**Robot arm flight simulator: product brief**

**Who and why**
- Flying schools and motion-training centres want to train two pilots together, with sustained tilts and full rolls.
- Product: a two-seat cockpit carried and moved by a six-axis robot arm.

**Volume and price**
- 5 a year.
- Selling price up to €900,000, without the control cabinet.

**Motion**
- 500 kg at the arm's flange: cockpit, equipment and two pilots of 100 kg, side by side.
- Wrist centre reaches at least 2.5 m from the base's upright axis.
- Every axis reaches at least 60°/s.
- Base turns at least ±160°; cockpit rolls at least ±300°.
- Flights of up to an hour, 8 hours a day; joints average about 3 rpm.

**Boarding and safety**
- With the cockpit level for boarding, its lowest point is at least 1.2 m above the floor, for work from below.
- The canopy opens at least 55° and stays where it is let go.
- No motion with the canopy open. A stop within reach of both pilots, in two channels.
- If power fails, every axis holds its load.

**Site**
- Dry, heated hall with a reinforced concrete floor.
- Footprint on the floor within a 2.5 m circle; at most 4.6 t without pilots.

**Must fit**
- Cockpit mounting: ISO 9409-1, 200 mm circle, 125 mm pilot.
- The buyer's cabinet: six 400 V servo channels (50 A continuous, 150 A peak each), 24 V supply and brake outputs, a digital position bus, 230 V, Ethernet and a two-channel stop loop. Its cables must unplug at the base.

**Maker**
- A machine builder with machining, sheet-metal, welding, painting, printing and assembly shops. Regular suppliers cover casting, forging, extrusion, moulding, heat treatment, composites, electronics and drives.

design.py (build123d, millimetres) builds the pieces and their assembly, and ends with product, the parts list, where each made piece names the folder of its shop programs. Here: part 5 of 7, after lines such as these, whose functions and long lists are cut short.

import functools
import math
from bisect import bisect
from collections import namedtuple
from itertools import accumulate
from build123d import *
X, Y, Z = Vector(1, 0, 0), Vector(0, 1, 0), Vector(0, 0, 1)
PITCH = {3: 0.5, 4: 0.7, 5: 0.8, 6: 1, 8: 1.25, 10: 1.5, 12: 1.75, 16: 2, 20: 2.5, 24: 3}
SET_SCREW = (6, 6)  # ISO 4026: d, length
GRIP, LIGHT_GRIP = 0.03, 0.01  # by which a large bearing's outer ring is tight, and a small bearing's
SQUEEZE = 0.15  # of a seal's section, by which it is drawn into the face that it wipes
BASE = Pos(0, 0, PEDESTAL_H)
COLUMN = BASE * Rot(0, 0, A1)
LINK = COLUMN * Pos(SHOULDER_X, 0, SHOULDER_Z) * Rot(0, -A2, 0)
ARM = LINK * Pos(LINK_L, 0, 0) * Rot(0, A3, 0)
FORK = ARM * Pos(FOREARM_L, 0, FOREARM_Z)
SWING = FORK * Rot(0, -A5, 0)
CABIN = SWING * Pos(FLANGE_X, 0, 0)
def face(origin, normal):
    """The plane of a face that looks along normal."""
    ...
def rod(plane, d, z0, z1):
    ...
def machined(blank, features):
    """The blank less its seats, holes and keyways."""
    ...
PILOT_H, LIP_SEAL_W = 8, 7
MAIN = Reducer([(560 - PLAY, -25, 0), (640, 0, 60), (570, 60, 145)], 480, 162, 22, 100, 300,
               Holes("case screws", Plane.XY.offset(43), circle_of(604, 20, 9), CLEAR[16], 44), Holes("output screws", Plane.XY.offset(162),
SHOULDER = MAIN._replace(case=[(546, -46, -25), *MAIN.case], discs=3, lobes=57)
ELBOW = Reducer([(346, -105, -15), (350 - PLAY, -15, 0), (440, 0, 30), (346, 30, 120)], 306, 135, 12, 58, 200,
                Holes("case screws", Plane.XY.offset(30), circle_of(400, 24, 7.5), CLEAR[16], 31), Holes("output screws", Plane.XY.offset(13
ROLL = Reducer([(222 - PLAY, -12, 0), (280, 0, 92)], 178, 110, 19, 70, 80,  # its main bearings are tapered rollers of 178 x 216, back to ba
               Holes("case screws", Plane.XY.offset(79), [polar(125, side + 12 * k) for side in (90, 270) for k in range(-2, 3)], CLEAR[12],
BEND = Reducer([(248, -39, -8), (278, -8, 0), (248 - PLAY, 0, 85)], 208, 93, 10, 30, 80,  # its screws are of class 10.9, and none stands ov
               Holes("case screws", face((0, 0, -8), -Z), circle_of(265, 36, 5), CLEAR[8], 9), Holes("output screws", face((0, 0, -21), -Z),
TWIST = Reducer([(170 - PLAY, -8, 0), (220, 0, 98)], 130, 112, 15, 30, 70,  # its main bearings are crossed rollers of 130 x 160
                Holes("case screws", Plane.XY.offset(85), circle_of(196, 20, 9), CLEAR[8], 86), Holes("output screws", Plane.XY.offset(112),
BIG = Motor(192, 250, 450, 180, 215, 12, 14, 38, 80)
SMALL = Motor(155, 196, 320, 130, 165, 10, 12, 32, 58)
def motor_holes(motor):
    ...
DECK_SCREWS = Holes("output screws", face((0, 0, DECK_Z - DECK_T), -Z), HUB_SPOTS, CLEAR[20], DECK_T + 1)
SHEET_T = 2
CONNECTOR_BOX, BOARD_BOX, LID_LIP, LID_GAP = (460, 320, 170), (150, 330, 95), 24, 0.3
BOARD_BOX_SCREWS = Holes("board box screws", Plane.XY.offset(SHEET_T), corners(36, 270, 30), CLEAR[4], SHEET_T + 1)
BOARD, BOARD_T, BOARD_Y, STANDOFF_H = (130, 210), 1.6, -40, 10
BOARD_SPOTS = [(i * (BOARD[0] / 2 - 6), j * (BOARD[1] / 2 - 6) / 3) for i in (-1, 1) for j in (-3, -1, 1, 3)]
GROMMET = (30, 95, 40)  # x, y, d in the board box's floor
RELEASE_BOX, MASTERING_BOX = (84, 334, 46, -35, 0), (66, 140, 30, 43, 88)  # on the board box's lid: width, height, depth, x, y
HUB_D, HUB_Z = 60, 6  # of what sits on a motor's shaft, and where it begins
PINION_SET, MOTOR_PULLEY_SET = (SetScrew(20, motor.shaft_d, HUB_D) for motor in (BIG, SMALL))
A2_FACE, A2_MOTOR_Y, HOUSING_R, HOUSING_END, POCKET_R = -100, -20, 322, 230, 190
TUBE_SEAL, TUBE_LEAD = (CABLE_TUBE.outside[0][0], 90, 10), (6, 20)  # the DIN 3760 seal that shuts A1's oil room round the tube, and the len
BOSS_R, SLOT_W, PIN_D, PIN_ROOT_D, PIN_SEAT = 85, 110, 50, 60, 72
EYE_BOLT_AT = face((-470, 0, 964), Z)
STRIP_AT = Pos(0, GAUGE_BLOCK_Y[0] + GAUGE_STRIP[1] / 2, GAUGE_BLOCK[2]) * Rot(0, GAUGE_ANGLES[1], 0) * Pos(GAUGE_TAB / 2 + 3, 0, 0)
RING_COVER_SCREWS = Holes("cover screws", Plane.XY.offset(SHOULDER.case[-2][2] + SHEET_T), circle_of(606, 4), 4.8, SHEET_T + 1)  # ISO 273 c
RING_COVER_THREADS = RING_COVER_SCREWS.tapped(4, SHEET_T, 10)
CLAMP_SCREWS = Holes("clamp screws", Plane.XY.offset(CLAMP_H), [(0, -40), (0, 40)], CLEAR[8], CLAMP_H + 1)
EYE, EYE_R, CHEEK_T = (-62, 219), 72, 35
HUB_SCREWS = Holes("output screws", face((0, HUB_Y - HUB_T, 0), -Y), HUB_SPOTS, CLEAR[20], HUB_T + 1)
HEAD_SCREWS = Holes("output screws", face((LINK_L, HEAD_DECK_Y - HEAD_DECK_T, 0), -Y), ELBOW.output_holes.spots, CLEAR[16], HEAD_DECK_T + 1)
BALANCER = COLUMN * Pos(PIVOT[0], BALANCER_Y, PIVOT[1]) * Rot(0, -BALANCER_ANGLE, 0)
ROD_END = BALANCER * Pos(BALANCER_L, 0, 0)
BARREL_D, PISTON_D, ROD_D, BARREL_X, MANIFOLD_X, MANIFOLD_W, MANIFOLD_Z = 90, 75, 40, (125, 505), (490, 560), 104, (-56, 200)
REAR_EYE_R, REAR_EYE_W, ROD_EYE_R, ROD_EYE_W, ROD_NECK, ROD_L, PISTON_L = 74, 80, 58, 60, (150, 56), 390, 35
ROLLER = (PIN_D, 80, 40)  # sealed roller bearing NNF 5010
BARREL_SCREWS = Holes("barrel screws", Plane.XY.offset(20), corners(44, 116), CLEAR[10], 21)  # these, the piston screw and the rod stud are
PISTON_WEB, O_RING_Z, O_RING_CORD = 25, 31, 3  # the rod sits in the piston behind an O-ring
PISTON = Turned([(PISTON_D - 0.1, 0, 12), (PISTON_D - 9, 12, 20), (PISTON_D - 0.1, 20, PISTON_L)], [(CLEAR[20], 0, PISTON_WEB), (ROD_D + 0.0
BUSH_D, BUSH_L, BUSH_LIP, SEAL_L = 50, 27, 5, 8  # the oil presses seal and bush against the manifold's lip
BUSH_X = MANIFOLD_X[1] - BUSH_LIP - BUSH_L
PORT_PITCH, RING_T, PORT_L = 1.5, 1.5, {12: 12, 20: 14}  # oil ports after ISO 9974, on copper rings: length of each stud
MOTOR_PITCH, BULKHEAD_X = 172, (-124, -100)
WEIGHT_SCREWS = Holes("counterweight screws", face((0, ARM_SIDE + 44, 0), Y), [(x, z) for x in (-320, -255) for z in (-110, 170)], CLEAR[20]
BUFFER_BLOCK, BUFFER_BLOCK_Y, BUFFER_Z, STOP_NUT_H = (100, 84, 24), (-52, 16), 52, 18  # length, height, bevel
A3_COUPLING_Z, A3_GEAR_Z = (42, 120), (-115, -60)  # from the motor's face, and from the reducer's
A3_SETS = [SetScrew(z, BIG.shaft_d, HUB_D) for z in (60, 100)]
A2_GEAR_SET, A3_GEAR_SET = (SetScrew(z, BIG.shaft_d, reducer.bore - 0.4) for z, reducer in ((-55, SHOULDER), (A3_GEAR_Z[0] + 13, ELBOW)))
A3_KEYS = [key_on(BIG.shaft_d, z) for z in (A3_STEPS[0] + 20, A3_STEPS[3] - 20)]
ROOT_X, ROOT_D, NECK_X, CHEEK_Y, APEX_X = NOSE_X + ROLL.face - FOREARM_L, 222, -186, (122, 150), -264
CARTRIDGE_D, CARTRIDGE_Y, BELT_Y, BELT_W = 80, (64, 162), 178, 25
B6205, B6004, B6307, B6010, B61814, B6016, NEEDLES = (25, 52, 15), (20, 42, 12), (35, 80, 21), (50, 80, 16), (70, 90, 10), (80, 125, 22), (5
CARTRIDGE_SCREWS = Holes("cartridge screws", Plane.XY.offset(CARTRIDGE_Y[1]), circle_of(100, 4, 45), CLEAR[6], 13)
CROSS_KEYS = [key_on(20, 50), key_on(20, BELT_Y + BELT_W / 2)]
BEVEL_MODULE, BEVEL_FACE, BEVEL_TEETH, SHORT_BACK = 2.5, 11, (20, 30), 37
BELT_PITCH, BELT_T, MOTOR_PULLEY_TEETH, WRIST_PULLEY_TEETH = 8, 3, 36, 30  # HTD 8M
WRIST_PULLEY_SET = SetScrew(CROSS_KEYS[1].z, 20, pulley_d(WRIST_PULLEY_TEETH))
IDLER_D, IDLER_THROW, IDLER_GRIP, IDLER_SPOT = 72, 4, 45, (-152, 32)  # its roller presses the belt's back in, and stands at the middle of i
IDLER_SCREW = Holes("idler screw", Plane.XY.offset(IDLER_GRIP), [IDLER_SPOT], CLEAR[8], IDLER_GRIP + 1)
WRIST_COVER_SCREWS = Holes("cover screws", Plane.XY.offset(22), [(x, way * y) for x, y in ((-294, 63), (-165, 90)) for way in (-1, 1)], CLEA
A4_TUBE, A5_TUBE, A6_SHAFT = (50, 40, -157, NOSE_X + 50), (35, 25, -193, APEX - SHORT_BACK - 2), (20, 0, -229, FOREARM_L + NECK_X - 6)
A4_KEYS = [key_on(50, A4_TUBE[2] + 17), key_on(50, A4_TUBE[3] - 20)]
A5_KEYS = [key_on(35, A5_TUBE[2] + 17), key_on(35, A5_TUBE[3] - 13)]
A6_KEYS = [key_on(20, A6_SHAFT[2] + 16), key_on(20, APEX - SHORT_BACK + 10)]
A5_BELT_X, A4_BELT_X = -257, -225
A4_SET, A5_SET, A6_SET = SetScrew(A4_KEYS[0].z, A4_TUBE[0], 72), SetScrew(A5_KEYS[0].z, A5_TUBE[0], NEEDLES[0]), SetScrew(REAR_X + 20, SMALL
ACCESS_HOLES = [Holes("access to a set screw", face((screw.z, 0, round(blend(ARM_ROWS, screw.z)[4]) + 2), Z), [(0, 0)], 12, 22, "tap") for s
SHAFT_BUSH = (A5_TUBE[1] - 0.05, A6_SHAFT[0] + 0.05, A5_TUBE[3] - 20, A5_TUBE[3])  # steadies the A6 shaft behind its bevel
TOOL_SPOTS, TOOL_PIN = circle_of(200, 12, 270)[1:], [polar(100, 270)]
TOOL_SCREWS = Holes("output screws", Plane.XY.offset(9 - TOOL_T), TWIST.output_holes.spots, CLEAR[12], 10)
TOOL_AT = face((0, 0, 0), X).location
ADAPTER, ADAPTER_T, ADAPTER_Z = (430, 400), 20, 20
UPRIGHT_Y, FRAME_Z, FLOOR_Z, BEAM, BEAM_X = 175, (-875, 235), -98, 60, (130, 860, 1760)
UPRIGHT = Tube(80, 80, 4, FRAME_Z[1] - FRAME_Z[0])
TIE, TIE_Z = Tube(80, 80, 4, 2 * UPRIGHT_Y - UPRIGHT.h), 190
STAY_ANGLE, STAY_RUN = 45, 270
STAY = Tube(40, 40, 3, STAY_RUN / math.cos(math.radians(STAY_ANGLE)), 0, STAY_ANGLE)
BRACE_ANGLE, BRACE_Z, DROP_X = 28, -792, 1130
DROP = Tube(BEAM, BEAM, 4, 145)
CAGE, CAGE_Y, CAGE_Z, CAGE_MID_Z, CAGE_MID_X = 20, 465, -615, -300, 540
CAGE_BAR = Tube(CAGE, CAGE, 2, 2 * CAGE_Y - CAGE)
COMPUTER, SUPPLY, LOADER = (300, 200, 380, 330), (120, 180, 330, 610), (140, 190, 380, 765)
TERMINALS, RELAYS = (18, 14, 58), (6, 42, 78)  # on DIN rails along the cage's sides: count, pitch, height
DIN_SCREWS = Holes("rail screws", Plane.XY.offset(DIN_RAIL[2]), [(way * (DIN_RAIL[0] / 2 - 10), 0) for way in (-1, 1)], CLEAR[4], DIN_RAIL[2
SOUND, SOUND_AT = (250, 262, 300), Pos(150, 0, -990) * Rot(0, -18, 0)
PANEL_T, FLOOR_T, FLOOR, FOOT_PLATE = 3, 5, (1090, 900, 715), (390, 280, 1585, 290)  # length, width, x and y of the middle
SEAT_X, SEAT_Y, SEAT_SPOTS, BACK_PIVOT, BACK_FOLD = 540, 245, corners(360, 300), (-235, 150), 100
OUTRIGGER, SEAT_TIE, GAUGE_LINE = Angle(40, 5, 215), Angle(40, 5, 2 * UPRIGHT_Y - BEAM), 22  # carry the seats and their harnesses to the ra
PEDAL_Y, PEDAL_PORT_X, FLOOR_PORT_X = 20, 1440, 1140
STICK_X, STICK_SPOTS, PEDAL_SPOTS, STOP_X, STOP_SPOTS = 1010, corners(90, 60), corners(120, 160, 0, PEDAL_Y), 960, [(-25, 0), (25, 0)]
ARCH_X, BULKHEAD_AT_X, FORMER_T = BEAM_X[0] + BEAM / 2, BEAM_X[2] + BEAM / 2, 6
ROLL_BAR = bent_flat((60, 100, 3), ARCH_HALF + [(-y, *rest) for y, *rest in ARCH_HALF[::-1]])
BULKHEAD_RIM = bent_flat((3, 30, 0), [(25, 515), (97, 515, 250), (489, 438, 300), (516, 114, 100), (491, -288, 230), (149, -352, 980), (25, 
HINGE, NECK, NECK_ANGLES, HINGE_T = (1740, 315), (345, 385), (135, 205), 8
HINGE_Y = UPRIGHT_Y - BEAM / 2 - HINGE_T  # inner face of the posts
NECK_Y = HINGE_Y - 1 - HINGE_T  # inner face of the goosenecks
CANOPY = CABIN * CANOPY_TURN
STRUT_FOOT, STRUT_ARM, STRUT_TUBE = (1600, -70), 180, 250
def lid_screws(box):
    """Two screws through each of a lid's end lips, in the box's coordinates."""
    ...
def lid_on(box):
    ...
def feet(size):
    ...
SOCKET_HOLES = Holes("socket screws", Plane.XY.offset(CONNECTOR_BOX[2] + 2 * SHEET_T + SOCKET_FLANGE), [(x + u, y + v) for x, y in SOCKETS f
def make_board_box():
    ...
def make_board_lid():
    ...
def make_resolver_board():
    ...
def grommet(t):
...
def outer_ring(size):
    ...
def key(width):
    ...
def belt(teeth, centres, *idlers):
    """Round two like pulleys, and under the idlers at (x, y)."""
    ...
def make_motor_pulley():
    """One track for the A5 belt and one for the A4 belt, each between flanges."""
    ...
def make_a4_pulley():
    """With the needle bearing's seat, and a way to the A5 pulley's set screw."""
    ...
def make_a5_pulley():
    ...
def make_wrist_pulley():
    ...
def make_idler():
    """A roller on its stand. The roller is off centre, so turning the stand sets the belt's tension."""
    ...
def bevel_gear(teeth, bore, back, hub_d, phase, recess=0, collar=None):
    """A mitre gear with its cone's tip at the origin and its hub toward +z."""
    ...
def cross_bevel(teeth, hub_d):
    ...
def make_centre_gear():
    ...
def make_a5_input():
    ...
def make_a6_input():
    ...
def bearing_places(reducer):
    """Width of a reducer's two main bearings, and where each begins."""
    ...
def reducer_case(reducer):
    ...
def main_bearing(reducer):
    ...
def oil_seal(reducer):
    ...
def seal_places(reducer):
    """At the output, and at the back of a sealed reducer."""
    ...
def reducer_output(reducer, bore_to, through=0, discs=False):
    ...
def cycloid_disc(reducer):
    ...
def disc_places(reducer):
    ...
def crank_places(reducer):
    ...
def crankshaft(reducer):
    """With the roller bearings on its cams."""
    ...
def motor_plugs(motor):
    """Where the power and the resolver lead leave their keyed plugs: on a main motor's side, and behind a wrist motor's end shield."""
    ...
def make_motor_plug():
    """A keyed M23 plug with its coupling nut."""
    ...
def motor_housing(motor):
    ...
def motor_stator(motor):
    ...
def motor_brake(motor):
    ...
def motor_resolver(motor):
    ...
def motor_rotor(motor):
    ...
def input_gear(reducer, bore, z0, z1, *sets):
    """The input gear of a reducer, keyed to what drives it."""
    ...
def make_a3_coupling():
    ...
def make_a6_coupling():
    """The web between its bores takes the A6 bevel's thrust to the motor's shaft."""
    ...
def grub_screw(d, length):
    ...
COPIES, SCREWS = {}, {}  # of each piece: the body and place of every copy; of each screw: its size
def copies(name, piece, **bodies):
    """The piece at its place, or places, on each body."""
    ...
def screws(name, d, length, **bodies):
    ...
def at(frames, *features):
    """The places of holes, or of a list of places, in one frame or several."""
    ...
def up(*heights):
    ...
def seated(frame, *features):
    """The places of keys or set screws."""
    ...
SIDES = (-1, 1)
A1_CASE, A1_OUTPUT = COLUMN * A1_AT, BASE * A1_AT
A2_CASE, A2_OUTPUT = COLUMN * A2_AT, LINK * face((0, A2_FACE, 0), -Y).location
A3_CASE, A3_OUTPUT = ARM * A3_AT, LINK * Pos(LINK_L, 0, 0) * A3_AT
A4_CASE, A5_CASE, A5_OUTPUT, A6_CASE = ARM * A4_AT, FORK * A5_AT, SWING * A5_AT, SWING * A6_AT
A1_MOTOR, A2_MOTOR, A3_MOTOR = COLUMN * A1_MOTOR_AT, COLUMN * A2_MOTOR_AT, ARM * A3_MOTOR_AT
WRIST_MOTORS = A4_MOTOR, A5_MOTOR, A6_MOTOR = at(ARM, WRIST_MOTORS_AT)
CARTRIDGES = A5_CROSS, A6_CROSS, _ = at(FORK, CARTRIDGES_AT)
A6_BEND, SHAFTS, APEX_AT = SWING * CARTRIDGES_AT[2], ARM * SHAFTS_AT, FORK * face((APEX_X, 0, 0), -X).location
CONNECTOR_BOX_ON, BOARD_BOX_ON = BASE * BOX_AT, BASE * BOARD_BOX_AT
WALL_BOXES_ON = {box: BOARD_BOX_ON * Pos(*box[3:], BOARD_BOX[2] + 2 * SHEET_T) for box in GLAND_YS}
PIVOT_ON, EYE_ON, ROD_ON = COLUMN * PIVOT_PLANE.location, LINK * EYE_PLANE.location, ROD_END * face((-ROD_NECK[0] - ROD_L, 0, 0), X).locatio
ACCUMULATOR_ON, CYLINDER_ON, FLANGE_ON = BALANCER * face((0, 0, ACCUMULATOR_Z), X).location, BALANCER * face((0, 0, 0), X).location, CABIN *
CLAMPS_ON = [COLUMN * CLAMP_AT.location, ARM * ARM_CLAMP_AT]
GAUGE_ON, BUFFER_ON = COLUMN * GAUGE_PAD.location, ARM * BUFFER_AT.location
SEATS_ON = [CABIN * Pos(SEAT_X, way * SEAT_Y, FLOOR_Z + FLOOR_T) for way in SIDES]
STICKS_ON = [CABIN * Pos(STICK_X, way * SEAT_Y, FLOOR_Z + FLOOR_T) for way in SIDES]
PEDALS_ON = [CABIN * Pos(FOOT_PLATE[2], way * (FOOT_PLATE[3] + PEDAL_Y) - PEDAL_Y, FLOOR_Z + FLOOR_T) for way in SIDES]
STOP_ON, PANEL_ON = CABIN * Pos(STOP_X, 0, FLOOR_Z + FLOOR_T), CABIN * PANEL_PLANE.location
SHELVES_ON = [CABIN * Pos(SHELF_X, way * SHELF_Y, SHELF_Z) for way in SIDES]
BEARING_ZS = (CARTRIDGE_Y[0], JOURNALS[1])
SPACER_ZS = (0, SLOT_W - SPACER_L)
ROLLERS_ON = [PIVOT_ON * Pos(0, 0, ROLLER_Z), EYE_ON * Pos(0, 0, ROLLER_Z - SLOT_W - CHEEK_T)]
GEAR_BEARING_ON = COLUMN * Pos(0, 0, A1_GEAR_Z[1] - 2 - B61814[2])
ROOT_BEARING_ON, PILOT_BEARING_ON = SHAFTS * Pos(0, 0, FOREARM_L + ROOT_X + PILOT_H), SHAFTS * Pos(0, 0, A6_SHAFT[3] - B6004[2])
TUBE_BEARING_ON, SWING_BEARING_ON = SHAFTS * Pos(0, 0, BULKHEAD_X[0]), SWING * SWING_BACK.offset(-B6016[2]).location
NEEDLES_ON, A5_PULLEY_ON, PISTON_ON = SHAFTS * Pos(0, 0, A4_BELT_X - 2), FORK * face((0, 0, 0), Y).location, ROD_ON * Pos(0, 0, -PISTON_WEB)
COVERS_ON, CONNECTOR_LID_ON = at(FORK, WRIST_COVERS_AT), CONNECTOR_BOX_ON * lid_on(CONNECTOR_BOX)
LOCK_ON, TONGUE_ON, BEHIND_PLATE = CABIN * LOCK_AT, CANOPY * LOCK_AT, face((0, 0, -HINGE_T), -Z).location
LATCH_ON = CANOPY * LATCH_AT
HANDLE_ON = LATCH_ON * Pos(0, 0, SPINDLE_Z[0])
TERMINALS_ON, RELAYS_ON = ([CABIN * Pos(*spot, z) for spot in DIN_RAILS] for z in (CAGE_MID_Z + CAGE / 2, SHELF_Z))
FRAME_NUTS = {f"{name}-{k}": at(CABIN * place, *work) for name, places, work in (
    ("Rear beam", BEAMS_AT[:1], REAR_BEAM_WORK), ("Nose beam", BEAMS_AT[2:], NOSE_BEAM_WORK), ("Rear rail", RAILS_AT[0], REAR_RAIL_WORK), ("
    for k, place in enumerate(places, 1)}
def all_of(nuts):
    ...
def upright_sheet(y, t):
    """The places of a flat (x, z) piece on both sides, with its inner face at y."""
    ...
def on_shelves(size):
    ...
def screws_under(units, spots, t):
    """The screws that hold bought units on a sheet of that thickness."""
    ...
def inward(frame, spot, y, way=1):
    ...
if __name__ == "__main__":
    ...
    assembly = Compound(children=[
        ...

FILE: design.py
        *screws("Socket screw", 4, 12, base=at(CONNECTOR_BOX_ON, SOCKET_HOLES)),  # Socket screw
        *copies("Board box", make_board_box(), base=BOARD_BOX_ON),  # Board box
        *screws("Board box screw", 4, 10, base=at(BOARD_BOX_ON, BOARD_BOX_SCREWS)),  # Board box screw
        *copies("Grommet", grommet(2 * SHEET_T), base=BOARD_BOX_ON * Pos(*GROMMET[:2], SHEET_T)),  # Grommet
        *copies("Standoff", round_tube(4.2, 3, 0, STANDOFF_H), base=[BOARD_BOX_ON * Pos(x, y + BOARD_Y) for x, y in BOARD_SPOTS]),  # Standoff
        *copies("Resolver board", make_resolver_board(), base=BOARD_BOX_ON * Pos(0, BOARD_Y, STANDOFF_H)),  # Resolver board
        *screws("Board screw", 3, 6, base=[BOARD_BOX_ON * Pos(x, y + BOARD_Y, STANDOFF_H + BOARD_T) for x, y in BOARD_SPOTS]),  # Board screw
        *copies("Board lid", make_board_lid(), base=BOARD_BOX_ON * lid_on(BOARD_BOX)),  # Board lid
        *copies("Brake release box", wall_box(RELEASE_BOX), base=WALL_BOXES_ON[RELEASE_BOX]),  # Brake release box
        *copies("Mastering box", wall_box(MASTERING_BOX), base=WALL_BOXES_ON[MASTERING_BOX]),  # Mastering box
        *screws("Wall box screw", 4, 8, base=[place for box, frame in WALL_BOXES_ON.items() for place in screws_under(frame, feet(box), SHEET_T)]),  # Wall box screw
        *screws("Lid screw", 4, 10, base=at(CONNECTOR_BOX_ON, *lid_screws(CONNECTOR_BOX)) + at(BOARD_BOX_ON, *lid_screws(BOARD_BOX))),  # Lid screw

        *copies("Main reducer case", reducer_case(MAIN), column=A1_CASE),  # Main reducer case
        *copies("Main reducer bearing", main_bearing(MAIN), column=at(A1_CASE, up(*bearing_places(MAIN)[1]))),  # Main reducer bearing
        *copies("Main reducer seal", oil_seal(MAIN), column=at(A1_CASE, seal_places(MAIN))),  # Main reducer seal
        *copies("Main reducer output", machined(reducer_output(MAIN, 22, 74, True), A1_OUTPUT_WORK), base=A1_OUTPUT),  # Main reducer output
        *copies("Tube seal", round_tube(TUBE_SEAL[1], TUBE_SEAL[0] - SQUEEZE * (TUBE_SEAL[1] - TUBE_SEAL[0]), 0, TUBE_SEAL[2]), base=A1_OUTPUT * TUBE_SEAL_SEAT.plane.location),  # Tube seal
        *copies("Main reducer disc", cycloid_disc(MAIN), base=at(A1_OUTPUT, disc_places(MAIN))),  # Main reducer disc
        *copies("Main reducer crank", crankshaft(MAIN), base=at(A1_OUTPUT, crank_places(MAIN))),  # Main reducer crank
        *copies("Shoulder reducer case", machined(reducer_case(SHOULDER), [RING_COVER_THREADS]), column=A2_CASE),  # Shoulder reducer case
        *copies("Shoulder reducer bearing", main_bearing(SHOULDER), column=at(A2_CASE, up(*bearing_places(SHOULDER)[1]))),  # Shoulder reducer bearing
        *copies("Shoulder reducer seal", oil_seal(SHOULDER), column=at(A2_CASE, seal_places(SHOULDER))),  # Shoulder reducer seal
        *copies("Shoulder reducer output", reducer_output(SHOULDER, 22, discs=True), link=A2_OUTPUT),  # Shoulder reducer output
        *copies("Shoulder reducer disc", cycloid_disc(SHOULDER), link=at(A2_OUTPUT, disc_places(SHOULDER))),  # Shoulder reducer disc
        *copies("Shoulder reducer crank", crankshaft(SHOULDER), link=at(A2_OUTPUT, crank_places(SHOULDER))),  # Shoulder reducer crank
        *screws("Main case screw", 16, 65, column=at([A1_CASE, A2_CASE], MAIN.case_holes)),  # Main case screw
        *screws("A1 output screw", 20, 70, base=at(BASE, DECK_SCREWS)),  # A1 output screw

        *copies("Centre gear", make_centre_gear(), a1_input=A1_CASE),  # Centre gear
        *copies("Centre bearing outer", outer_ring(B61814), a1_input=GEAR_BEARING_ON),  # Centre bearing outer
        *copies("Centre bearing inner", inner_ring(B61814), column=GEAR_BEARING_ON),  # Centre bearing inner
        *copies("A1 pinion", make_a1_pinion(), a1_rotor=A1_MOTOR),  # A1 pinion
        *copies("Set screw", grub_screw(*SET_SCREW), a1_rotor=seated(A1_MOTOR, PINION_SET), a3_rotor=seated(A3_MOTOR, *A3_SETS), a4_rotor=seated(A4_MOTOR, MOTOR_PULLEY_SET), a5_rotor=seated(A5_MOTOR, MOTOR_PULLEY_SET), a6_rotor=seated(SHAFTS, A6_SET), a4_tube=seated(SHAFTS, A4_SET), a5_tube=seated(SHAFTS, A5_SET)),  # Set screw
        *copies("Main motor housing", motor_housing(BIG), column=[A1_MOTOR, A2_MOTOR], arm=A3_MOTOR),  # Main motor housing
        *copies("Main motor stator", motor_stator(BIG), column=[A1_MOTOR, A2_MOTOR], arm=A3_MOTOR),  # Main motor stator
        *copies("Main motor brake", motor_brake(BIG), column=[A1_MOTOR, A2_MOTOR], arm=A3_MOTOR),  # Main motor brake
        *copies("Main motor resolver", motor_resolver(BIG), column=[A1_MOTOR, A2_MOTOR], arm=A3_MOTOR),  # Main motor resolver
        *copies("Main motor rotor", motor_rotor(BIG), a1_rotor=A1_MOTOR, a2_rotor=A2_MOTOR, a3_rotor=A3_MOTOR),  # Main motor rotor
        *screws("Main motor screw", 12, 35, column=at([A1_MOTOR, A2_MOTOR], motor_holes(BIG)), arm=at(A3_MOTOR, motor_holes(BIG))),  # Main motor screw
        *copies("Column", make_column(), column=COLUMN),  # Column
        *copies("Cable tube", make_cable_tube(), column=COLUMN),  # Cable tube
        *copies("Cable cover", make_cable_cover(), column=COLUMN * COVER_AT),  # Cable cover
        *screws("Cable cover screw", 6, 12, column=at(COLUMN, *COVER_SCREWS)),  # Cable cover screw
        *copies("Lifting eye", make_lifting_eye(), column=COLUMN * EYE_BOLT_AT.location),  # Lifting eye
        *copies("Gauge block", make_gauge_block(), column=GAUGE_ON * GAUGE_BLOCK_AT),  # Gauge block
        *screws("Gauge block screw", 8, 45, column=at(GAUGE_ON, GAUGE_SCREWS)),  # Gauge block screw
        *copies("Gauge bracket", make_gauge_bracket(), column=GAUGE_ON * STRIP_AT),  # Gauge bracket
        *copies("Gauge tab", make_gauge_tab(), column=GAUGE_ON * TAB_AT),  # Gauge tab
        *screws("Gauge bracket screw", 6, 20, column=at(GAUGE_ON * STRIP_AT, TAB_SCREWS)),  # Gauge bracket screw
        *copies("Ring cover", make_ring_cover(), column=A2_CASE * Pos(0, 0, SHOULDER.case[-2][2])),  # Ring cover
        *screws("Ring cover screw", 4, 10, column=at(A2_CASE, RING_COVER_SCREWS)),  # Ring cover screw
        *copies("Conduit clamp", make_conduit_clamp(), column=CLAMPS_ON[0], arm=CLAMPS_ON[1]),  # Conduit clamp
        *copies("Clamp cap", make_clamp_cap(), column=CLAMPS_ON[0], arm=CLAMPS_ON[1]),  # Clamp cap
        *copies("Clamp washer", round_tube(24, 8.4, 0, 2), column=at(CLAMPS_ON[0], CLAMP_SCREWS), arm=at(CLAMPS_ON[1], CLAMP_SCREWS)),  # Clamp washer
        *screws("Clamp screw", 8, 110, column=at(CLAMPS_ON[0], CLAMP_SCREWS.places(2)), arm=at(CLAMPS_ON[1], CLAMP_SCREWS.places(2))),  # Clamp screw

        *copies("A2 input gear", input_gear(SHOULDER, BIG.shaft_d, A2_FACE - A2_MOTOR_Y + HUB_Z, 20, A2_GEAR_SET), a2_rotor=A2_CASE),  # A2 input gear
        *copies("Link arm", make_link_arm(), link=LINK),  # Link arm
        *screws("A2 output screw", 20, 70, link=at(LINK, HUB_SCREWS)),  # A2 output screw

        *copies("Pivot pin", make_pivot_pin(), column=PIVOT_ON),  # Pivot pin
        *copies("Eye pin", make_eye_pin(), link=EYE_ON),  # Eye pin
        *copies("Spacer", make_spacer(), column=at(PIVOT_ON, up(SPACER_ZS[1])), link=at(EYE_ON * Pos(0, 0, -SLOT_W - CHEEK_T), up(*SPACER_ZS))),  # Spacer
        *copies("Eye bearing inner", inner_ring(ROLLER), column=ROLLERS_ON[0], link=ROLLERS_ON[1]),  # Eye bearing inner
        *copies("Eye bearing outer", outer_ring(ROLLER), balancer=ROLLERS_ON[0], balancer_rod=ROLLERS_ON[1]),  # Eye bearing outer
        *copies("Pivot cap", make_pivot_cap(), column=PIVOT_ON * Pos(0, 0, SLOT_W)),  # Pivot cap
        *screws("Pivot cap screw", 12, 30, column=PIVOT_ON * Pos(0, 0, SLOT_W + 10)),  # Pivot cap screw
        *copies("Rear eye", make_rear_eye(), balancer=BALANCER),  # Rear eye
        *copies("Barrel", make_barrel(), balancer=BALANCER * BARREL_AT),  # Barrel
        *copies("Barrel flange", make_barrel_flange(), balancer=BALANCER * BARREL_AT),  # Barrel flange
        *screws("Barrel screw", 10, 35, balancer=at(BALANCER * BARREL_AT, BARREL_SCREWS)),  # Barrel screw
        *copies("Manifold", make_manifold(), balancer=BALANCER),  # Manifold
        *copies("Rod guard", make_rod_guard(), balancer=CYLINDER_ON * Pos(0, 0, MANIFOLD_X[1])),  # Rod guard
        *copies("Rod bush", make_rod_bush(), balancer=CYLINDER_ON * Pos(0, 0, BUSH_X)),  # Rod bush
        *copies("Rod seal", round_tube(BUSH_D, ROD_D - SQUEEZE * (BUSH_D - ROD_D), -SEAL_L, 0), balancer=CYLINDER_ON * Pos(0, 0, BUSH_X)),  # Rod seal
        *copies("Oil plug", grub_screw(20, 10), balancer=BALANCER * MANIFOLD_TOP.offset(-1).location, column=at(COLUMN, *(ports.places(-1) for ports in OIL_PORTS)), base=at(A1_OUTPUT, A1_DRAIN.places(-1))),  # Oil plug
        *copies("Gauge ring", round_tube(17, 12.2, 0, RING_T), balancer=BALANCER * GAUGE_AT.location),  # Gauge ring
        *copies("Pressure gauge", make_pressure_gauge(), balancer=BALANCER * GAUGE_AT.offset(RING_T).location),  # Pressure gauge
        *copies("Accumulator ring", round_tube(26, 20.2, 0, RING_T), balancer=ACCUMULATOR_ON * Pos(0, 0, ACCUMULATOR_STUD[0])),  # Accumulator ring
        *copies("Accumulator", make_accumulator(), balancer=ACCUMULATOR_ON),  # Accumulator
        *copies("Valve cap", make_valve_cap(), balancer=ACCUMULATOR_ON),  # Valve cap
        *copies("Accumulator guard", make_accumulator_guard(), balancer=BALANCER * STRAP_AT),  # Accumulator guard
        *screws("Accumulator guard screw", 8, 16, balancer=at(BALANCER, STRAP_SCREWS) + at(ACCUMULATOR_ON, VALVE_THREAD.places(4))),  # Accumulator guard screw
        *copies("Piston rod", make_piston_rod(), balancer_rod=ROD_ON),  # Piston rod
        *copies("Piston", make_piston(), balancer_rod=PISTON_ON),  # Piston
        *copies("Piston seal", round_tube(PISTON_D + SQUEEZE * (PISTON_D - PISTON.outside[1][0]), *PISTON.outside[1]), balancer_rod=PISTON_ON),  # Piston seal
        *copies("Rod O-ring", Solid.make_torus((ROD_D + O_RING_CORD) / 2, O_RING_CORD / 2), balancer_rod=PISTON_ON * Pos(0, 0, O_RING_Z + O_RING_CORD / 2)),  # Rod O-ring
        *screws("Piston screw", 20, 55, balancer_rod=PISTON_ON * Rot(180, 0, 0)),  # Piston screw
        *copies("Rod stud", rod(Plane.XY, 20, -64, 0), balancer_rod=ROD_ON * Pos(0, 0, ROD_L + 32)),  # Rod stud
        *copies("Rod eye", make_rod_eye(), balancer_rod=ROD_END),  # Rod eye

        *copies("Elbow reducer case", reducer_case(ELBOW), arm=A3_CASE),  # Elbow reducer case
        *copies("Elbow reducer bearing", main_bearing(ELBOW), arm=at(A3_CASE, up(*bearing_places(ELBOW)[1]))),  # Elbow reducer bearing
        *copies("Elbow reducer seal", oil_seal(ELBOW), arm=at(A3_CASE, seal_places(ELBOW))),  # Elbow reducer seal
        *copies("Elbow reducer output", reducer_output(ELBOW, A3_GEAR_Z[1] + 2, discs=True), link=A3_OUTPUT),  # Elbow reducer output
        *copies("Elbow reducer disc", cycloid_disc(ELBOW), link=at(A3_OUTPUT, disc_places(ELBOW))),  # Elbow reducer disc
        *copies("Elbow reducer crank", crankshaft(ELBOW), link=at(A3_OUTPUT, crank_places(ELBOW))),  # Elbow reducer crank
        *copies("A3 input gear", input_gear(ELBOW, BIG.shaft_d, *A3_GEAR_Z, A3_GEAR_SET), a3_rotor=A3_CASE),  # A3 input gear
        *copies("Gear set screw", grub_screw(*SET_SCREW), a2_rotor=seated(A2_CASE, A2_GEAR_SET), a3_rotor=seated(A3_CASE, A3_GEAR_SET)),  # Gear set screw
        *screws("A3 case screw", 16, 55, arm=at(A3_CASE, ELBOW.case_holes)),  # A3 case screw
        *screws("A3 output screw", 16, 60, link=at(LINK, HEAD_SCREWS)),  # A3 output screw
        *copies("A3 shaft", make_a3_shaft(), a3_rotor=A3_CASE),  # A3 shaft
        *copies("A3 coupling", make_a3_coupling(), a3_rotor=A3_MOTOR),  # A3 coupling
        *copies("Forearm", make_forearm(), arm=ARM),  # Forearm
        *copies("Buffer block", make_buffer_block(), arm=BUFFER_ON),  # Buffer block
        *screws("Buffer block screw", 10, 100, arm=at(BUFFER_ON, BUFFER_SCREWS)),  # Buffer block screw
        *copies("Stop nut", hex_nut(20, STOP_NUT_H), arm=at(BUFFER_ON, BUFFER_THREADS[0])),  # Stop nut
        *screws("Stop bolt", 20, 50, arm=at(BUFFER_ON, BUFFER_THREADS[0].places(28))),  # Stop bolt
        *copies("Buffer", make_buffer(), arm=at(BUFFER_ON, BUFFER_THREADS[1])),  # Buffer
        *copies("Access plug", grub_screw(12, 12), arm=at(ARM, *(holes.places(-3.5) for holes in ACCESS_HOLES))),  # Access plug
        *copies("Counterweight", make_counterweight(), arm=ARM),  # Counterweight
        *screws("Counterweight screw", 20, 70, arm=at(ARM, WEIGHT_SCREWS)),  # Counterweight screw

        *copies("Wrist motor housing", motor_housing(SMALL), arm=WRIST_MOTORS),  # Wrist motor housing
        *copies("Wrist motor plug", make_motor_plug(), arm=at(WRIST_MOTORS, [plug.location for plug in motor_plugs(SMALL)])),  # Wrist motor plug
        *copies("Wrist motor stator", motor_stator(SMALL), arm=WRIST_MOTORS),  # Wrist motor stator
        *copies("Wrist motor brake", motor_brake(SMALL), arm=WRIST_MOTORS),  # Wrist motor brake
        *copies("Wrist motor resolver", motor_resolver(SMALL), arm=WRIST_MOTORS),  # Wrist motor resolver
        *copies("Wrist motor rotor", motor_rotor(SMALL), a4_rotor=A4_MOTOR, a5_rotor=A5_MOTOR, a6_rotor=A6_MOTOR),  # Wrist motor rotor
        *screws("Wrist motor screw", 10, 30, arm=at(WRIST_MOTORS, motor_holes(SMALL))),  # Wrist motor screw
        *copies("Motor pulley", make_motor_pulley(), a4_rotor=A4_MOTOR, a5_rotor=A5_MOTOR),  # Motor pulley
        *copies("Motor belt", belt(MOTOR_PULLEY_TEETH, MOTOR_PITCH), arm=[SHAFTS * Pos(0, 0, x) * Rot(0, 0, turn) for x, turn in ((A4_BELT_X, 90), (A5_BELT_X, -90))]),  # Motor belt
        *copies("A4 pulley", make_a4_pulley(), a4_tube=SHAFTS),  # A4 pulley
        *copies("A5 pulley", make_a5_pulley(), a5_tube=SHAFTS),  # A5 pulley
        *copies("A6 coupling", make_a6_coupling(), a6_rotor=SHAFTS),  # A6 coupling
        *copies("A4 tube", make_a4_tube(), a4_tube=SHAFTS),  # A4 tube
        *copies("A5 tube", make_a5_tube(), a5_tube=SHAFTS),  # A5 tube
        *copies("A6 shaft", make_a6_shaft(), a6_rotor=SHAFTS),  # A6 shaft
        *copies("Shaft bush", round_tube(*SHAFT_BUSH), a5_tube=SHAFTS),  # Shaft bush
        *copies("Wide key", key(10), a3_rotor=seated(A3_CASE, *A3_KEYS), a4_tube=seated(SHAFTS, *A4_KEYS), a5_tube=seated(SHAFTS, *A5_KEYS)),  # Wide key
        *copies("Key", key(6), a6_rotor=seated(SHAFTS, *A6_KEYS), a5_cross=seated(A5_CROSS, *CROSS_KEYS), a6_cross=seated(A6_CROSS, *CROSS_KEYS), a6_bend=seated(A6_BEND, *CROSS_KEYS)),  # Key
        *copies("Tube bearing inner", inner_ring(B6010), a4_tube=TUBE_BEARING_ON),  # Tube bearing inner
        *copies("Tube bearing outer", outer_ring(B6010), arm=TUBE_BEARING_ON),  # Tube bearing outer
        *copies("Needle bearing", round_tube(NEEDLES[1], NEEDLES[0] + 0.05, 0, NEEDLES[2]), a4_tube=NEEDLES_ON),  # Needle bearing
        *copies("Root bearing inner", inner_ring(B6307), a5_tube=ROOT_BEARING_ON),  # Root bearing inner
        *copies("Root bearing outer", outer_ring(B6307), fork=ROOT_BEARING_ON),  # Root bearing outer
        *copies("Pilot bearing inner", inner_ring(B6004, LIGHT_GRIP), a6_rotor=PILOT_BEARING_ON),  # Pilot bearing inner
        *copies("Pilot bearing outer", outer_ring(B6004), fork=PILOT_BEARING_ON),  # Pilot bearing outer

        *copies("A4 reducer case", reducer_case(ROLL), arm=A4_CASE),  # A4 reducer case
        *copies("A4 reducer bearing", main_bearing(ROLL), arm=at(A4_CASE, up(*bearing_places(ROLL)[1]))),  # A4 reducer bearing
        *copies("A4 reducer seal", oil_seal(ROLL), arm=at(A4_CASE, seal_places(ROLL))),  # A4 reducer seal
        *copies("A4 reducer output", reducer_output(ROLL, 55, 56), fork=A4_CASE),  # A4 reducer output
        *copies("A4 input gear", input_gear(ROLL, A4_TUBE[0], -12, 52), a4_tube=A4_CASE),  # A4 input gear
        *screws("A4 case screw", 12, 100, arm=at(A4_CASE, ROLL.case_holes)),  # A4 case screw
        *screws("A4 output screw", 12, 140, fork=at(A4_CASE, ROLL.output_holes)),  # A4 output screw
        *copies("Wrist fork", make_wrist_fork(), fork=FORK),  # Wrist fork
        *copies("Cartridge", make_cartridge(), fork=CARTRIDGES),  # Cartridge
        *screws("Cartridge screw", 6, 25, fork=at(CARTRIDGES, CARTRIDGE_SCREWS)),  # Cartridge screw
        *copies("Cross bearing outer", outer_ring(B6205), fork=at(CARTRIDGES, up(*BEARING_ZS))),  # Cross bearing outer
        *copies("Cross bearing inner", inner_ring(B6205), a5_cross=at(A5_CROSS, up(*BEARING_ZS)), a6_cross=at(A6_CROSS, up(*BEARING_ZS)), a6_bend=at(A6_BEND, up(*BEARING_ZS))),  # Cross bearing inner
        *copies("Cross shaft", make_cross_shaft(), a5_cross=A5_CROSS, a6_cross=A6_CROSS, a6_bend=A6_BEND),  # Cross shaft
        *copies("A5 drive bevel", bevel_gear(BEVEL_TEETH[1], A5_TUBE[0], APEX_X - ROOT_X - PILOT_H - B6307[2], 49, 0, SHORT_BACK + 2), a5_tube=APEX_AT),  # A5 drive bevel
        *copies("A5 cross bevel", cross_bevel(BEVEL_TEETH[1], 44), a5_cross=A5_CROSS),  # A5 cross bevel
        *copies("A6 drive bevel", bevel_gear(BEVEL_TEETH[0], 20, SHORT_BACK, 34, 0), a6_rotor=APEX_AT, a6_input=SWING * TOOL_AT),  # A6 drive bevel
        *copies("A6 cross bevel", cross_bevel(BEVEL_TEETH[0], 34), a6_cross=A6_CROSS, a6_bend=A6_BEND),  # A6 cross bevel
        *copies("Wrist pulley", make_wrist_pulley(), a5_cross=A5_CROSS, a5_input=A5_PULLEY_ON, a6_cross=A6_CROSS, a6_bend=A6_BEND),  # Wrist pulley
        *copies("Pulley set screw", grub_screw(*SET_SCREW), **{body: seated(place, WRIST_PULLEY_SET) for body, place in COPIES["Wrist pulley"]}),  # Pulley set screw
        *copies("Wrist belt", belt(WRIST_PULLEY_TEETH, -APEX_X, (IDLER_SPOT[0] + IDLER_THROW - APEX_X, IDLER_SPOT[1])), fork=at([A5_CROSS, A6_CROSS], up(BELT_Y))),  # Wrist belt
        *copies("Idler", make_idler(), fork=at(COVERS_ON, IDLER_SCREW.places(-IDLER_GRIP))),  # Idler
        *screws("Idler screw", 8, 60, fork=at(COVERS_ON, IDLER_SCREW)),  # Idler screw
        *copies("Wrist cover", make_wrist_cover(), fork=COVERS_ON),  # Wrist cover
        *screws("Wrist cover screw", 6, 35, fork=at(COVERS_ON, WRIST_COVER_SCREWS)),  # Wrist cover screw
        *copies("A5 reducer case", reducer_case(BEND), fork=A5_CASE),  # A5 reducer case
        *copies("A5 reducer bearing", main_bearing(BEND), fork=at(A5_CASE, up(*bearing_places(BEND)[1]))),  # A5 reducer bearing
        *copies("A5 reducer seal", oil_seal(BEND), fork=at(A5_CASE, seal_places(BEND))),  # A5 reducer seal
        *copies("A5 reducer output", reducer_output(BEND, 51), swing=A5_OUTPUT),  # A5 reducer output
        *copies("A5 input shaft", make_a5_input(), a5_input=A5_CASE),  # A5 input shaft
        *screws("A5 case screw", 8, 25, fork=at(A5_CASE, BEND.case_holes)),  # A5 case screw
        *screws("A5 output screw", 16, 140, swing=at(A5_OUTPUT, BEND.output_holes)),  # A5 output screw
        *copies("Swing housing", make_swing_housing(), swing=SWING),  # Swing housing
        *copies("Swing bearing outer", outer_ring(B6016), swing=SWING_BEARING_ON),  # Swing bearing outer

        *copies("Swing bearing inner", inner_ring(B6016), fork=SWING_BEARING_ON),  # Swing bearing inner
        *copies("A6 reducer case", reducer_case(TWIST), swing=A6_CASE),  # A6 reducer case
        *copies("A6 reducer bearing", main_bearing(TWIST), swing=at(A6_CASE, up(*bearing_places(TWIST)[1]))),  # A6 reducer bearing
        *copies("A6 reducer seal", oil_seal(TWIST), swing=at(A6_CASE, seal_places(TWIST))),  # A6 reducer seal
        *copies("A6 reducer output", reducer_output(TWIST, 51), cockpit=A6_CASE),  # A6 reducer output
        *copies("A6 input shaft", make_a6_input(), a6_input=A6_CASE),  # A6 input shaft
        *screws("A6 case screw", 8, 100, swing=at(A6_CASE, TWIST.case_holes)),  # A6 case screw
        *copies("Tool flange", make_tool_flange(), cockpit=FLANGE_ON),  # Tool flange
        *screws("A6 output screw", 12, 30, cockpit=at(FLANGE_ON, TOOL_SCREWS)),  # A6 output screw
        *copies("Centring ring", make_centring_ring(), cockpit=FLANGE_ON),  # Centring ring
        *copies("Tool pin", dowel(16, 35), cockpit=FLANGE_ON * Pos(*TOOL_PIN[0], -17)),  # Tool pin
        *screws("Tool screw", 16, 45, cockpit=at(FLANGE_ON, ADAPTER_SCREWS)),  # Tool screw

        *copies("Adapter plate", make_adapter_plate(), cockpit=FLANGE_ON),  # Adapter plate
        *copies("Upright", make_upright(), cockpit=[CABIN * Pos(FRAME_X, way * UPRIGHT_Y, FRAME_Z[0]) for way in SIDES]),  # Upright
        *copies("Tie", make_tie(), cockpit=CABIN * along((FRAME_X, -TIE.length / 2, TIE_Z), Y)),  # Tie
        *copies("Rear beam", make_rear_beam(), cockpit=CABIN * BEAMS_AT[0]),  # Rear beam
        *copies("Middle beam", make_middle_beam(), cockpit=CABIN * BEAMS_AT[1]),  # Middle beam
        *copies("Nose beam", make_nose_beam(), cockpit=CABIN * BEAMS_AT[2]),  # Nose beam
        *copies("Rear rail", make_rear_rail(), cockpit=at(CABIN, RAILS_AT[0])),  # Rear rail
        *copies("Front rail", make_front_rail(), cockpit=at(CABIN, RAILS_AT[1])),  # Front rail
        *copies("Seat outrigger", make_seat_outrigger(), cockpit=at(CABIN, OUTRIGGERS_AT)),  # Seat outrigger
        *copies("Seat tie", make_seat_tie(), cockpit=at(CABIN, SEAT_TIES_AT)),  # Seat tie
        *copies("Lead clamp", make_lead_clamp(), cockpit=CABIN * Pos(FRAME_X, UPRIGHT_Y + UPRIGHT.h / 2, 100)),  # Lead clamp
        *copies("Rivet nut", rivet_nut(6), cockpit=all_of(FRAME_NUTS)),  # Rivet nut
        *copies("Stay", make_stay(), cockpit=[CABIN * along((ADAPTER_T + UPRIGHT.w + STAY.h / 2, way * UPRIGHT_Y, FLOOR_Z + STAY_RUN), (0, way, -1), (0, way, 1)) for way in SIDES]),  # Stay
        *copies("Brace", make_brace(), cockpit=[CABIN * Pos(ADAPTER_T + UPRIGHT.w, way * UPRIGHT_Y, BRACE_Z) * Rot(0, -BRACE_ANGLE, 0) * along((0, 0, 0), X, Z) for way in SIDES]),  # Brace
        *copies("Drop post", make_drop_post(), cockpit=[CABIN * Pos(DROP_X, way * UPRIGHT_Y, FLOOR_Z - BEAM - DROP.length) for way in SIDES]),  # Drop post
        *copies("Panel post", make_panel_post(), cockpit=at(CABIN, PANEL_POSTS_AT)),  # Panel post
        *copies("Hinge post", make_hinge_post(), cockpit=at(CABIN, upright_sheet(HINGE_Y, HINGE_T))),  # Hinge post
        *copies("Cage post", make_cage_post(), cockpit=[CABIN * Pos(x, way * CAGE_Y, CAGE_Z) for way in SIDES for x in BEAM_X[:2]]),  # Cage post
        *copies("Cage rail", make_cage_rail(), cockpit=at(CABIN, CAGE_RAILS_AT[:4])),  # Cage rail
        *copies("Shelf rail", make_shelf_rail(), cockpit=at(CABIN, CAGE_RAILS_AT[4:])),  # Shelf rail
        *copies("Cage bar", make_cage_bar(), cockpit=[CABIN * along((x, -CAGE_BAR.length / 2, CAGE_Z + CAGE / 2), Y) for x in BEAM_X[:2]]),  # Cage bar
        *copies("Cage stud", make_cage_stud(), cockpit=[CABIN * Pos(CAGE_MID_X, way * CAGE_Y, CAGE_Z + CAGE) for way in SIDES]),  # Cage stud
        *copies("Shelf", make_shelf(), cockpit=SHELVES_ON),  # Shelf
        *copies("Computer", chassis(COMPUTER), cockpit=on_shelves(COMPUTER)[0]),  # Computer
        *copies("Computer cards", unit_cards(COMPUTER), cockpit=on_shelves(COMPUTER)[0]),  # Computer cards
        *copies("Computer stage", power_stage(COMPUTER), cockpit=on_shelves(COMPUTER)[0]),  # Computer stage
        *copies("Power supply", chassis(SUPPLY), cockpit=on_shelves(SUPPLY)[0]),  # Power supply
        *copies("Power supply cards", unit_cards(SUPPLY), cockpit=on_shelves(SUPPLY)[0]),  # Power supply cards
        *copies("Power supply stage", power_stage(SUPPLY), cockpit=on_shelves(SUPPLY)[0]),  # Power supply stage
        *copies("Loader drive", chassis(LOADER), cockpit=on_shelves(LOADER)),  # Loader drive
        *copies("Loader drive cards", unit_cards(LOADER), cockpit=on_shelves(LOADER)),  # Loader drive cards
        *copies("Loader drive stage", power_stage(LOADER), cockpit=on_shelves(LOADER)),  # Loader drive stage
        *copies("Terminal rail", din_rail(*TERMINALS), cockpit=TERMINALS_ON),  # Terminal rail
        *copies("Relay rail", din_rail(*RELAYS), cockpit=RELAYS_ON),  # Relay rail
        *screws("Rail screw", 4, 16, cockpit=at(TERMINALS_ON + RELAYS_ON, DIN_SCREWS)),  # Rail screw
        *screws("Shelf screw", 5, 10, cockpit=screws_under(SHELVES_ON[0], UNIT_SPOTS, 0) + screws_under(SHELVES_ON[1], UNIT_SPOTS[-4:], 0)),  # Shelf screw
        *copies("Sound lug", make_sound_lug(), cockpit=at(CABIN, upright_sheet(SOUND[1] / 2, SOUND_LUG.t))),  # Sound lug
        *copies("Sound unit", make_sound_unit(), cockpit=CABIN * SOUND_AT),  # Sound unit
        *screws("Sound unit screw", 8, 16, cockpit=at(CABIN * SOUND_AT, *(holes.places(SOUND_LUG.t) for holes in SOUND_THREADS))),  # Sound unit screw
        *copies("Floor", make_floor(), cockpit=CABIN * FLOOR_AT),  # Floor
        *copies("Foot plate", make_foot_plate(), cockpit=at(CABIN, FOOT_PLATES_AT)),  # Foot plate
        *copies("Floor grommet", grommet(FLOOR_T), cockpit=[CABIN * Pos(*spot, FLOOR_Z + FLOOR_T) for spot in ((FLOOR_PORT_X, 0), *((PEDAL_PORT_X, way * (FOOT_PLATE[3] + PEDAL_Y)) for way in SIDES))]),  # Floor grommet
        *screws("Floor screw", 6, 16, cockpit=at(CABIN, *DECK_SCREWS_IN_CABIN)),  # Floor screw
        *copies("Seat pan", make_seat_pan(), cockpit=SEATS_ON),  # Seat pan
        *copies("Backrest", make_backrest(), right_backrest=SEATS_ON[0], left_backrest=SEATS_ON[1]),  # Backrest
        *screws("Seat screw", 8, 20, cockpit=screws_under(SEATS_ON, SEAT_SPOTS, FLOOR_T + OUTRIGGER.wall)),  # Seat screw
        *copies("Stick", make_stick(), cockpit=STICKS_ON),  # Stick
        *copies("Pedals", make_pedals(), cockpit=PEDALS_ON),  # Pedals
        *copies("Stop button", make_stop_button(), cockpit=STOP_ON),  # Stop button
        *screws("Control screw", 5, 12, cockpit=screws_under(STICKS_ON, STICK_SPOTS, FLOOR_T) + screws_under(PEDALS_ON, PEDAL_SPOTS, FLOOR_T) + screws_under(STOP_ON, STOP_SPOTS, FLOOR_T)),  # Control screw
        *copies("Instrument panel", make_instrument_panel(), cockpit=PANEL_ON),  # Instrument panel
        *copies("Glare shield", make_glare_shield(), cockpit=CABIN * HOOD_AT),  # Glare shield
        *screws("Panel screw", 6, 12, cockpit=at(CABIN, PANEL_SCREWS)),  # Panel screw
        *copies("Display", make_display(), cockpit=[PANEL_ON * Pos(*spot, PANEL_T) for spot in DISPLAYS]),  # Display
        *copies("Standby dial", make_standby_dial(), cockpit=[PANEL_ON * Pos(*spot, PANEL_T) for spot in DIALS]),  # Standby dial
        *copies("Breaker panel", make_breaker_panel(), cockpit=PANEL_ON * Pos(*BREAKERS, PANEL_T)),  # Breaker panel
        *copies("Air vent", make_air_vent(), cockpit=[PANEL_ON * Pos(*spot, PANEL_T) for spot in VENTS]),  # Air vent
        *screws("Instrument screw", 4, 16, cockpit=at(CABIN, BEZEL_SCREWS)),  # Instrument screw
        *copies("Roll bar", make_roll_bar(), cockpit=CABIN * face((ARCH_X - ROLL_BAR.section[1] / 2, 0, 0), X).location),  # Roll bar
        *copies("Arch foot", make_arch_foot(), cockpit=[CABIN * ARCH_SCREWS.plane.offset(-FORMER_T).location * Pos(y, 0) for y, _ in ARCH_SCREWS.spots[::2]]),  # Arch foot
        *copies("Sill", make_sill(), cockpit=at(CABIN, SILLS_AT)),  # Sill
        *copies("Bulkhead rim", make_bulkhead_rim(), cockpit=[CABIN * face((BULKHEAD_AT_X + BULKHEAD_RIM.section[1] / 2, 0, 0), X).location * Rot(0, turn, 0) for turn in (180, 0)]),  # Bulkhead rim
        *copies("Nose strap", make_nose_strap(), cockpit=CABIN * Plane.XZ.location),  # Nose strap
        *copies("Bulkhead", make_bulkhead(), cockpit=CABIN * face((BULKHEAD_AT_X, 0, 0), X).location),  # Bulkhead
        *screws("Former screw", 6, 16, cockpit=at(CABIN, ARCH_SCREWS, BULKHEAD_SCREWS)),  # Former screw
        *copies("Right shell", make_right_shell(), cockpit=CABIN),  # Right shell
        *copies("Left shell", make_left_shell(), cockpit=CABIN),  # Left shell

        *copies("Canopy frame", make_canopy_frame(), canopy=CANOPY),  # Canopy frame
        *copies("Canopy glass", make_canopy_glass(), canopy=CANOPY),  # Canopy glass
        *copies("Right rail", make_right_rail(), canopy=CANOPY),  # Right rail
        *copies("Left rail", make_left_rail(), canopy=CANOPY),  # Left rail
        *copies("Hinge lug", make_hinge_lug(), canopy=at(CANOPY, upright_sheet(NECK_Y - HINGE_LUG_T, HINGE_LUG_T))),  # Hinge lug
        *copies("Gooseneck", make_gooseneck(), canopy=at(CANOPY, upright_sheet(NECK_Y, HINGE_T))),  # Gooseneck
        *screws("Gooseneck screw", 8, 20, canopy=at(CANOPY, *LUG_SCREWS)),  # Gooseneck screw
        *copies("Hinge screw", shoulder_screw(10), cockpit=[inward(CABIN, HINGE, HINGE_Y, way) for way in SIDES]),  # Hinge screw
        *copies("Strut screw", shoulder_screw(STRUT_EYE), cockpit=inward(CABIN, STRUT_FOOT, HINGE_Y), canopy=inward(CANOPY, STRUT_TOP, NECK_Y)),  # Strut screw
        *copies("Lock nut", hex_nut(10), cockpit=at([inward(CABIN, HINGE, HINGE_Y, way) for way in SIDES] + [inward(CABIN, STRUT_FOOT, HINGE_Y)], [BEHIND_PLATE]), canopy=inward(CANOPY, STRUT_TOP, NECK_Y) * BEHIND_PLATE),  # Lock nut
        *copies("Strut tube", make_strut_tube(), strut_tube=STRUT),  # Strut tube
        *copies("Strut rod", make_strut_rod(), strut_rod=STRUT),  # Strut rod
        *copies("Canopy lock", make_canopy_lock(), cockpit=LOCK_ON),  # Canopy lock
        *screws("Lock screw", 6, 50, cockpit=at(LOCK_ON, LOCK_SCREWS)),  # Lock screw
        *copies("Tongue plate", make_tongue_plate(), canopy=TONGUE_ON * TONGUE_PLATE_AT),  # Tongue plate
        *copies("Lock tongue", make_lock_tongue(), canopy=TONGUE_ON),  # Lock tongue
        *screws("Tongue screw", 5, 12, canopy=at(TONGUE_ON, TONGUE_SCREWS)),  # Tongue screw
        *copies("Latch boss", make_latch_boss(), canopy=LATCH_ON),  # Latch boss
        *copies("Latch stop", dowel(6, 16), canopy=at(LATCH_ON, STOP_HOLE.places(-7.5))),  # Latch stop
        *copies("Friction washer", round_tube(28, SPINDLE_D + 0.4, BOSS_FACE, BOSS_FACE + WASHER_T), canopy=LATCH_ON),  # Friction washer
        *copies("Latch spindle", make_latch_spindle(), latch=LATCH_ON),  # Latch spindle
        *copies("Inner handle", make_inner_handle(), latch=LATCH_ON * Pos(0, 0, HOOK_Z)),  # Inner handle
        *copies("Latch sleeve", make_latch_sleeve(), latch=LATCH_ON),  # Latch sleeve
        *copies("Outer handle", make_outer_handle(), latch=HANDLE_ON),  # Outer handle
        *copies("Handle set screw", grub_screw(*SET_SCREW), latch=seated(HANDLE_ON, HANDLE_SET)),  # Handle set screw
        *copies("Striker plate", make_striker_plate(), cockpit=CABIN * Plane.XZ.offset(-SILL_Y).location),  # Striker plate
        *screws("Striker plate screw", 6, 25, cockpit=at(CABIN, STRIKER_SCREWS.places(STRIKER_T))),  # Striker plate screw
        *copies("Striker", shoulder_screw(STRUT_EYE), cockpit=inward(CABIN, STRIKER, SILL_Y - STRIKER_T)),  # Striker
    ])

    # ------------------------------------------------------------ helpers for the product's lists
    def xyz(vector):
        return [round(v, 9) for v in vector]

    def point(frame, *local):
        return xyz((frame * Pos(*local)).position if local else frame.position)

    def toward(frame, way=Z):
        return xyz((frame * Pos(way)).position - frame.position)

    def every(name, *numbers):
        return [f"{name}-{k}" for k in numbers or range(1, len(COPIES[name]) + 1)]

    def place_of(copy):
        name, number = copy.rsplit("-", 1)
        return COPIES[name][int(number) - 1][1]

    def made(name, material, finish, **more):
        return {name: {"folder": name.lower().replace(" ", "_"), "material": material, "finish": finish, **more}}

    def bought(what, material, finish, grams):
        """The parts of one bought unit, each with its mass."""
        return {name: {"bought": what, "material": material, "finish": finish, "grams": g} for name, g in grams.items()}

    def tapped(*holes):
        return [{"male": False, "d": h.d, "pitch": h.pitch(), "from": point(place), "to": point(place, 0, 0, -h.depth)} for h in holes for place in h.places()]

    def stud(d, z0, z1, fine=0):
        return [{"male": True, "d": d, "pitch": fine or PITCH[d], "from": [0, 0, z0], "to": [0, 0, z1]}]

    def joined(how, a, b):
        """Each copy of a to its copy of b; the longer list shares the shorter one's copies in turn."""
        a, b = (every(x) if isinstance(x, str) else x for x in (a, b))
        count = max(len(a), len(b))
        return [[a[k * len(a) // count], b[k * len(b) // count], how] for k in range(count)]

    def hinge(name, on, moves, frame, way=Z, **more):
        return {"name": name, "type": "hinge", "on": on, "moves": moves, "at": point(frame), "axis": toward(frame, way), **more}

    def shaft(body, on, frame):
        return hinge(body, on, body, frame)

    def reducer_couple(body, axis, ratio, gear, output):
        return {"follows": body, "drive": axis, "ratio": ratio, "between": [gear, output], "unit": True}

    def drive(axis, motor, number, ratio, reducer_knm, speed, holding=False, **more):
        """Each torque is the less of what the motor gives and what the reducer bears."""
        *torques, efficiency = MOTOR_DATA[motor]
        rated, peak = (round(min(t * ratio * efficiency, 1000 * reducer_knm * share), -1) for t, share in zip(torques, HOLDING_BEARS if holding else REDUCER_BEARS))
        return {"joint": axis, "by": [f"{motor} stator-{number}", f"{motor} rotor-{number}"], "rated": rated, "peak": peak, "speed": speed, "brake": True, **more}

    def step(names, way, travel):
        """One step; way is in the first copy's own coordinates."""
        return [{"put": names, "from": toward(place_of(names[0]), way), "travel": travel}]

    def put(name, way, travel, *numbers):
        return [s for copy in every(name, *numbers) for s in step([copy], way, travel)]

    def push_in(names, travel):
        """Each copy along its own axis, and those that point the same way in one step."""
        ways = {}
        for copy in names:
            ways.setdefault(tuple(round(v, 2) for v in toward(place_of(copy))), []).append(copy)
        return [s for alike in ways.values() for s in step(alike, Z, travel)]

    def screw_in(name, *numbers):
        return push_in(every(name, *numbers), SCREWS[name][1] + 2)

    def set_nuts(*hosts):
        return push_in([nut for nut, host in RIVETED.items() if host in hosts], 15)

    def earth(number):
        return put("Earth stud", -Z, 20, number) + put("Earth lug", Z, 20, number) + put("Earth nut", Z, 20, number)

    def aside(name, *steps):
        return [{"group": name, "steps": [s for part in steps for s in part]}]

    def group(name, frame, way, travel, *steps, **more):
        return aside(name, *steps) + [{"put": [f"@{name}"], "from": toward(frame, way), "travel": travel, **more}]

    def parts(prefix, number=1, of=1):
        """All copies that make up one of several like units."""
        return [copy for name in COPIES if name.startswith(prefix) and name not in SCREWS for copy in every(name)[(number - 1) * len(COPIES[name]) // of:number * len(COPIES[name]) // of]]

    def by_path(names, frame, *moves):
        """Several straight moves from the place outward, in that frame."""
        return [{"put": names, "path": [toward(frame, move) for move in moves]}]

    def wound(name):
        return [{"put": [copy], "in_place": "wound"} for copy in every(name)]

    def cartridge(number, bevel):
        inner, outer = ([f"Cross bearing {ring}-{2 * number - k}" for k in (1, 0)] for ring in ("inner", "outer"))
        return group(f"cartridge {number}", CARTRIDGES[number - 1], Z, 160, put("Cartridge", Z, 10, number), step([inner[0], outer[0]], -Z, 30), put("Cross shaft", Z, 160, number), step([inner[1], outer[1]], Z, 70),
                     put("Key", Z, 10, 2 * number + 1, 2 * number + 2), step([bevel], -Z, 60)) + screw_in("Cartridge screw", *range(4 * number - 3, 4 * number + 1))

    def wrist_drive(number, wheel):
        return group(f"wrist drive {number}", WRIST_MOTORS[number - 1], -Z, 200, step(parts("Wrist motor", number, 3), Z, 10), step([wheel], Z, 70), put("Set screw", Z, 20, 3 + number)) + screw_in("Wrist motor screw", *range(4 * number - 3, 4 * number + 1))

    def cable(d, *stretches, finish="black rubber", bend=3.3):
        """From corner to corner through stretches of (body, frame, corners), with bends of so many diameters' radius."""
        spots = [(body, Vector(point(frame, *p))) for body, frame, points in stretches for p in points]
        runs = [b - a for (_, a), (_, b) in zip(spots, spots[1:])]
        through = [(*spots[0], runs[0])]
        for k, ((body, p), a, b) in enumerate(zip(spots[1:], runs, runs[1:]), 1):
            trim = min(bend * d * math.tan(math.radians(a.get_angle(b)) / 2), (p - through[-1][1]).length - 0.5, b.length * (1 if k == len(runs) - 1 else 0.6) - 0.5)
            through += [(body, p - a.normalized() * trim, a), (body, p + b.normalized() * trim, b)]
        return {"d": d, "finish": finish, "through": [[body, xyz(p), xyz(way.normalized())] for body, p, way in (*through, (*spots[-1], runs[-1]))]}

    def on(body, *points):
        return body, {"base": BASE, "column": COLUMN, "link": LINK, "arm": ARM, "cockpit": CABIN}[body], points
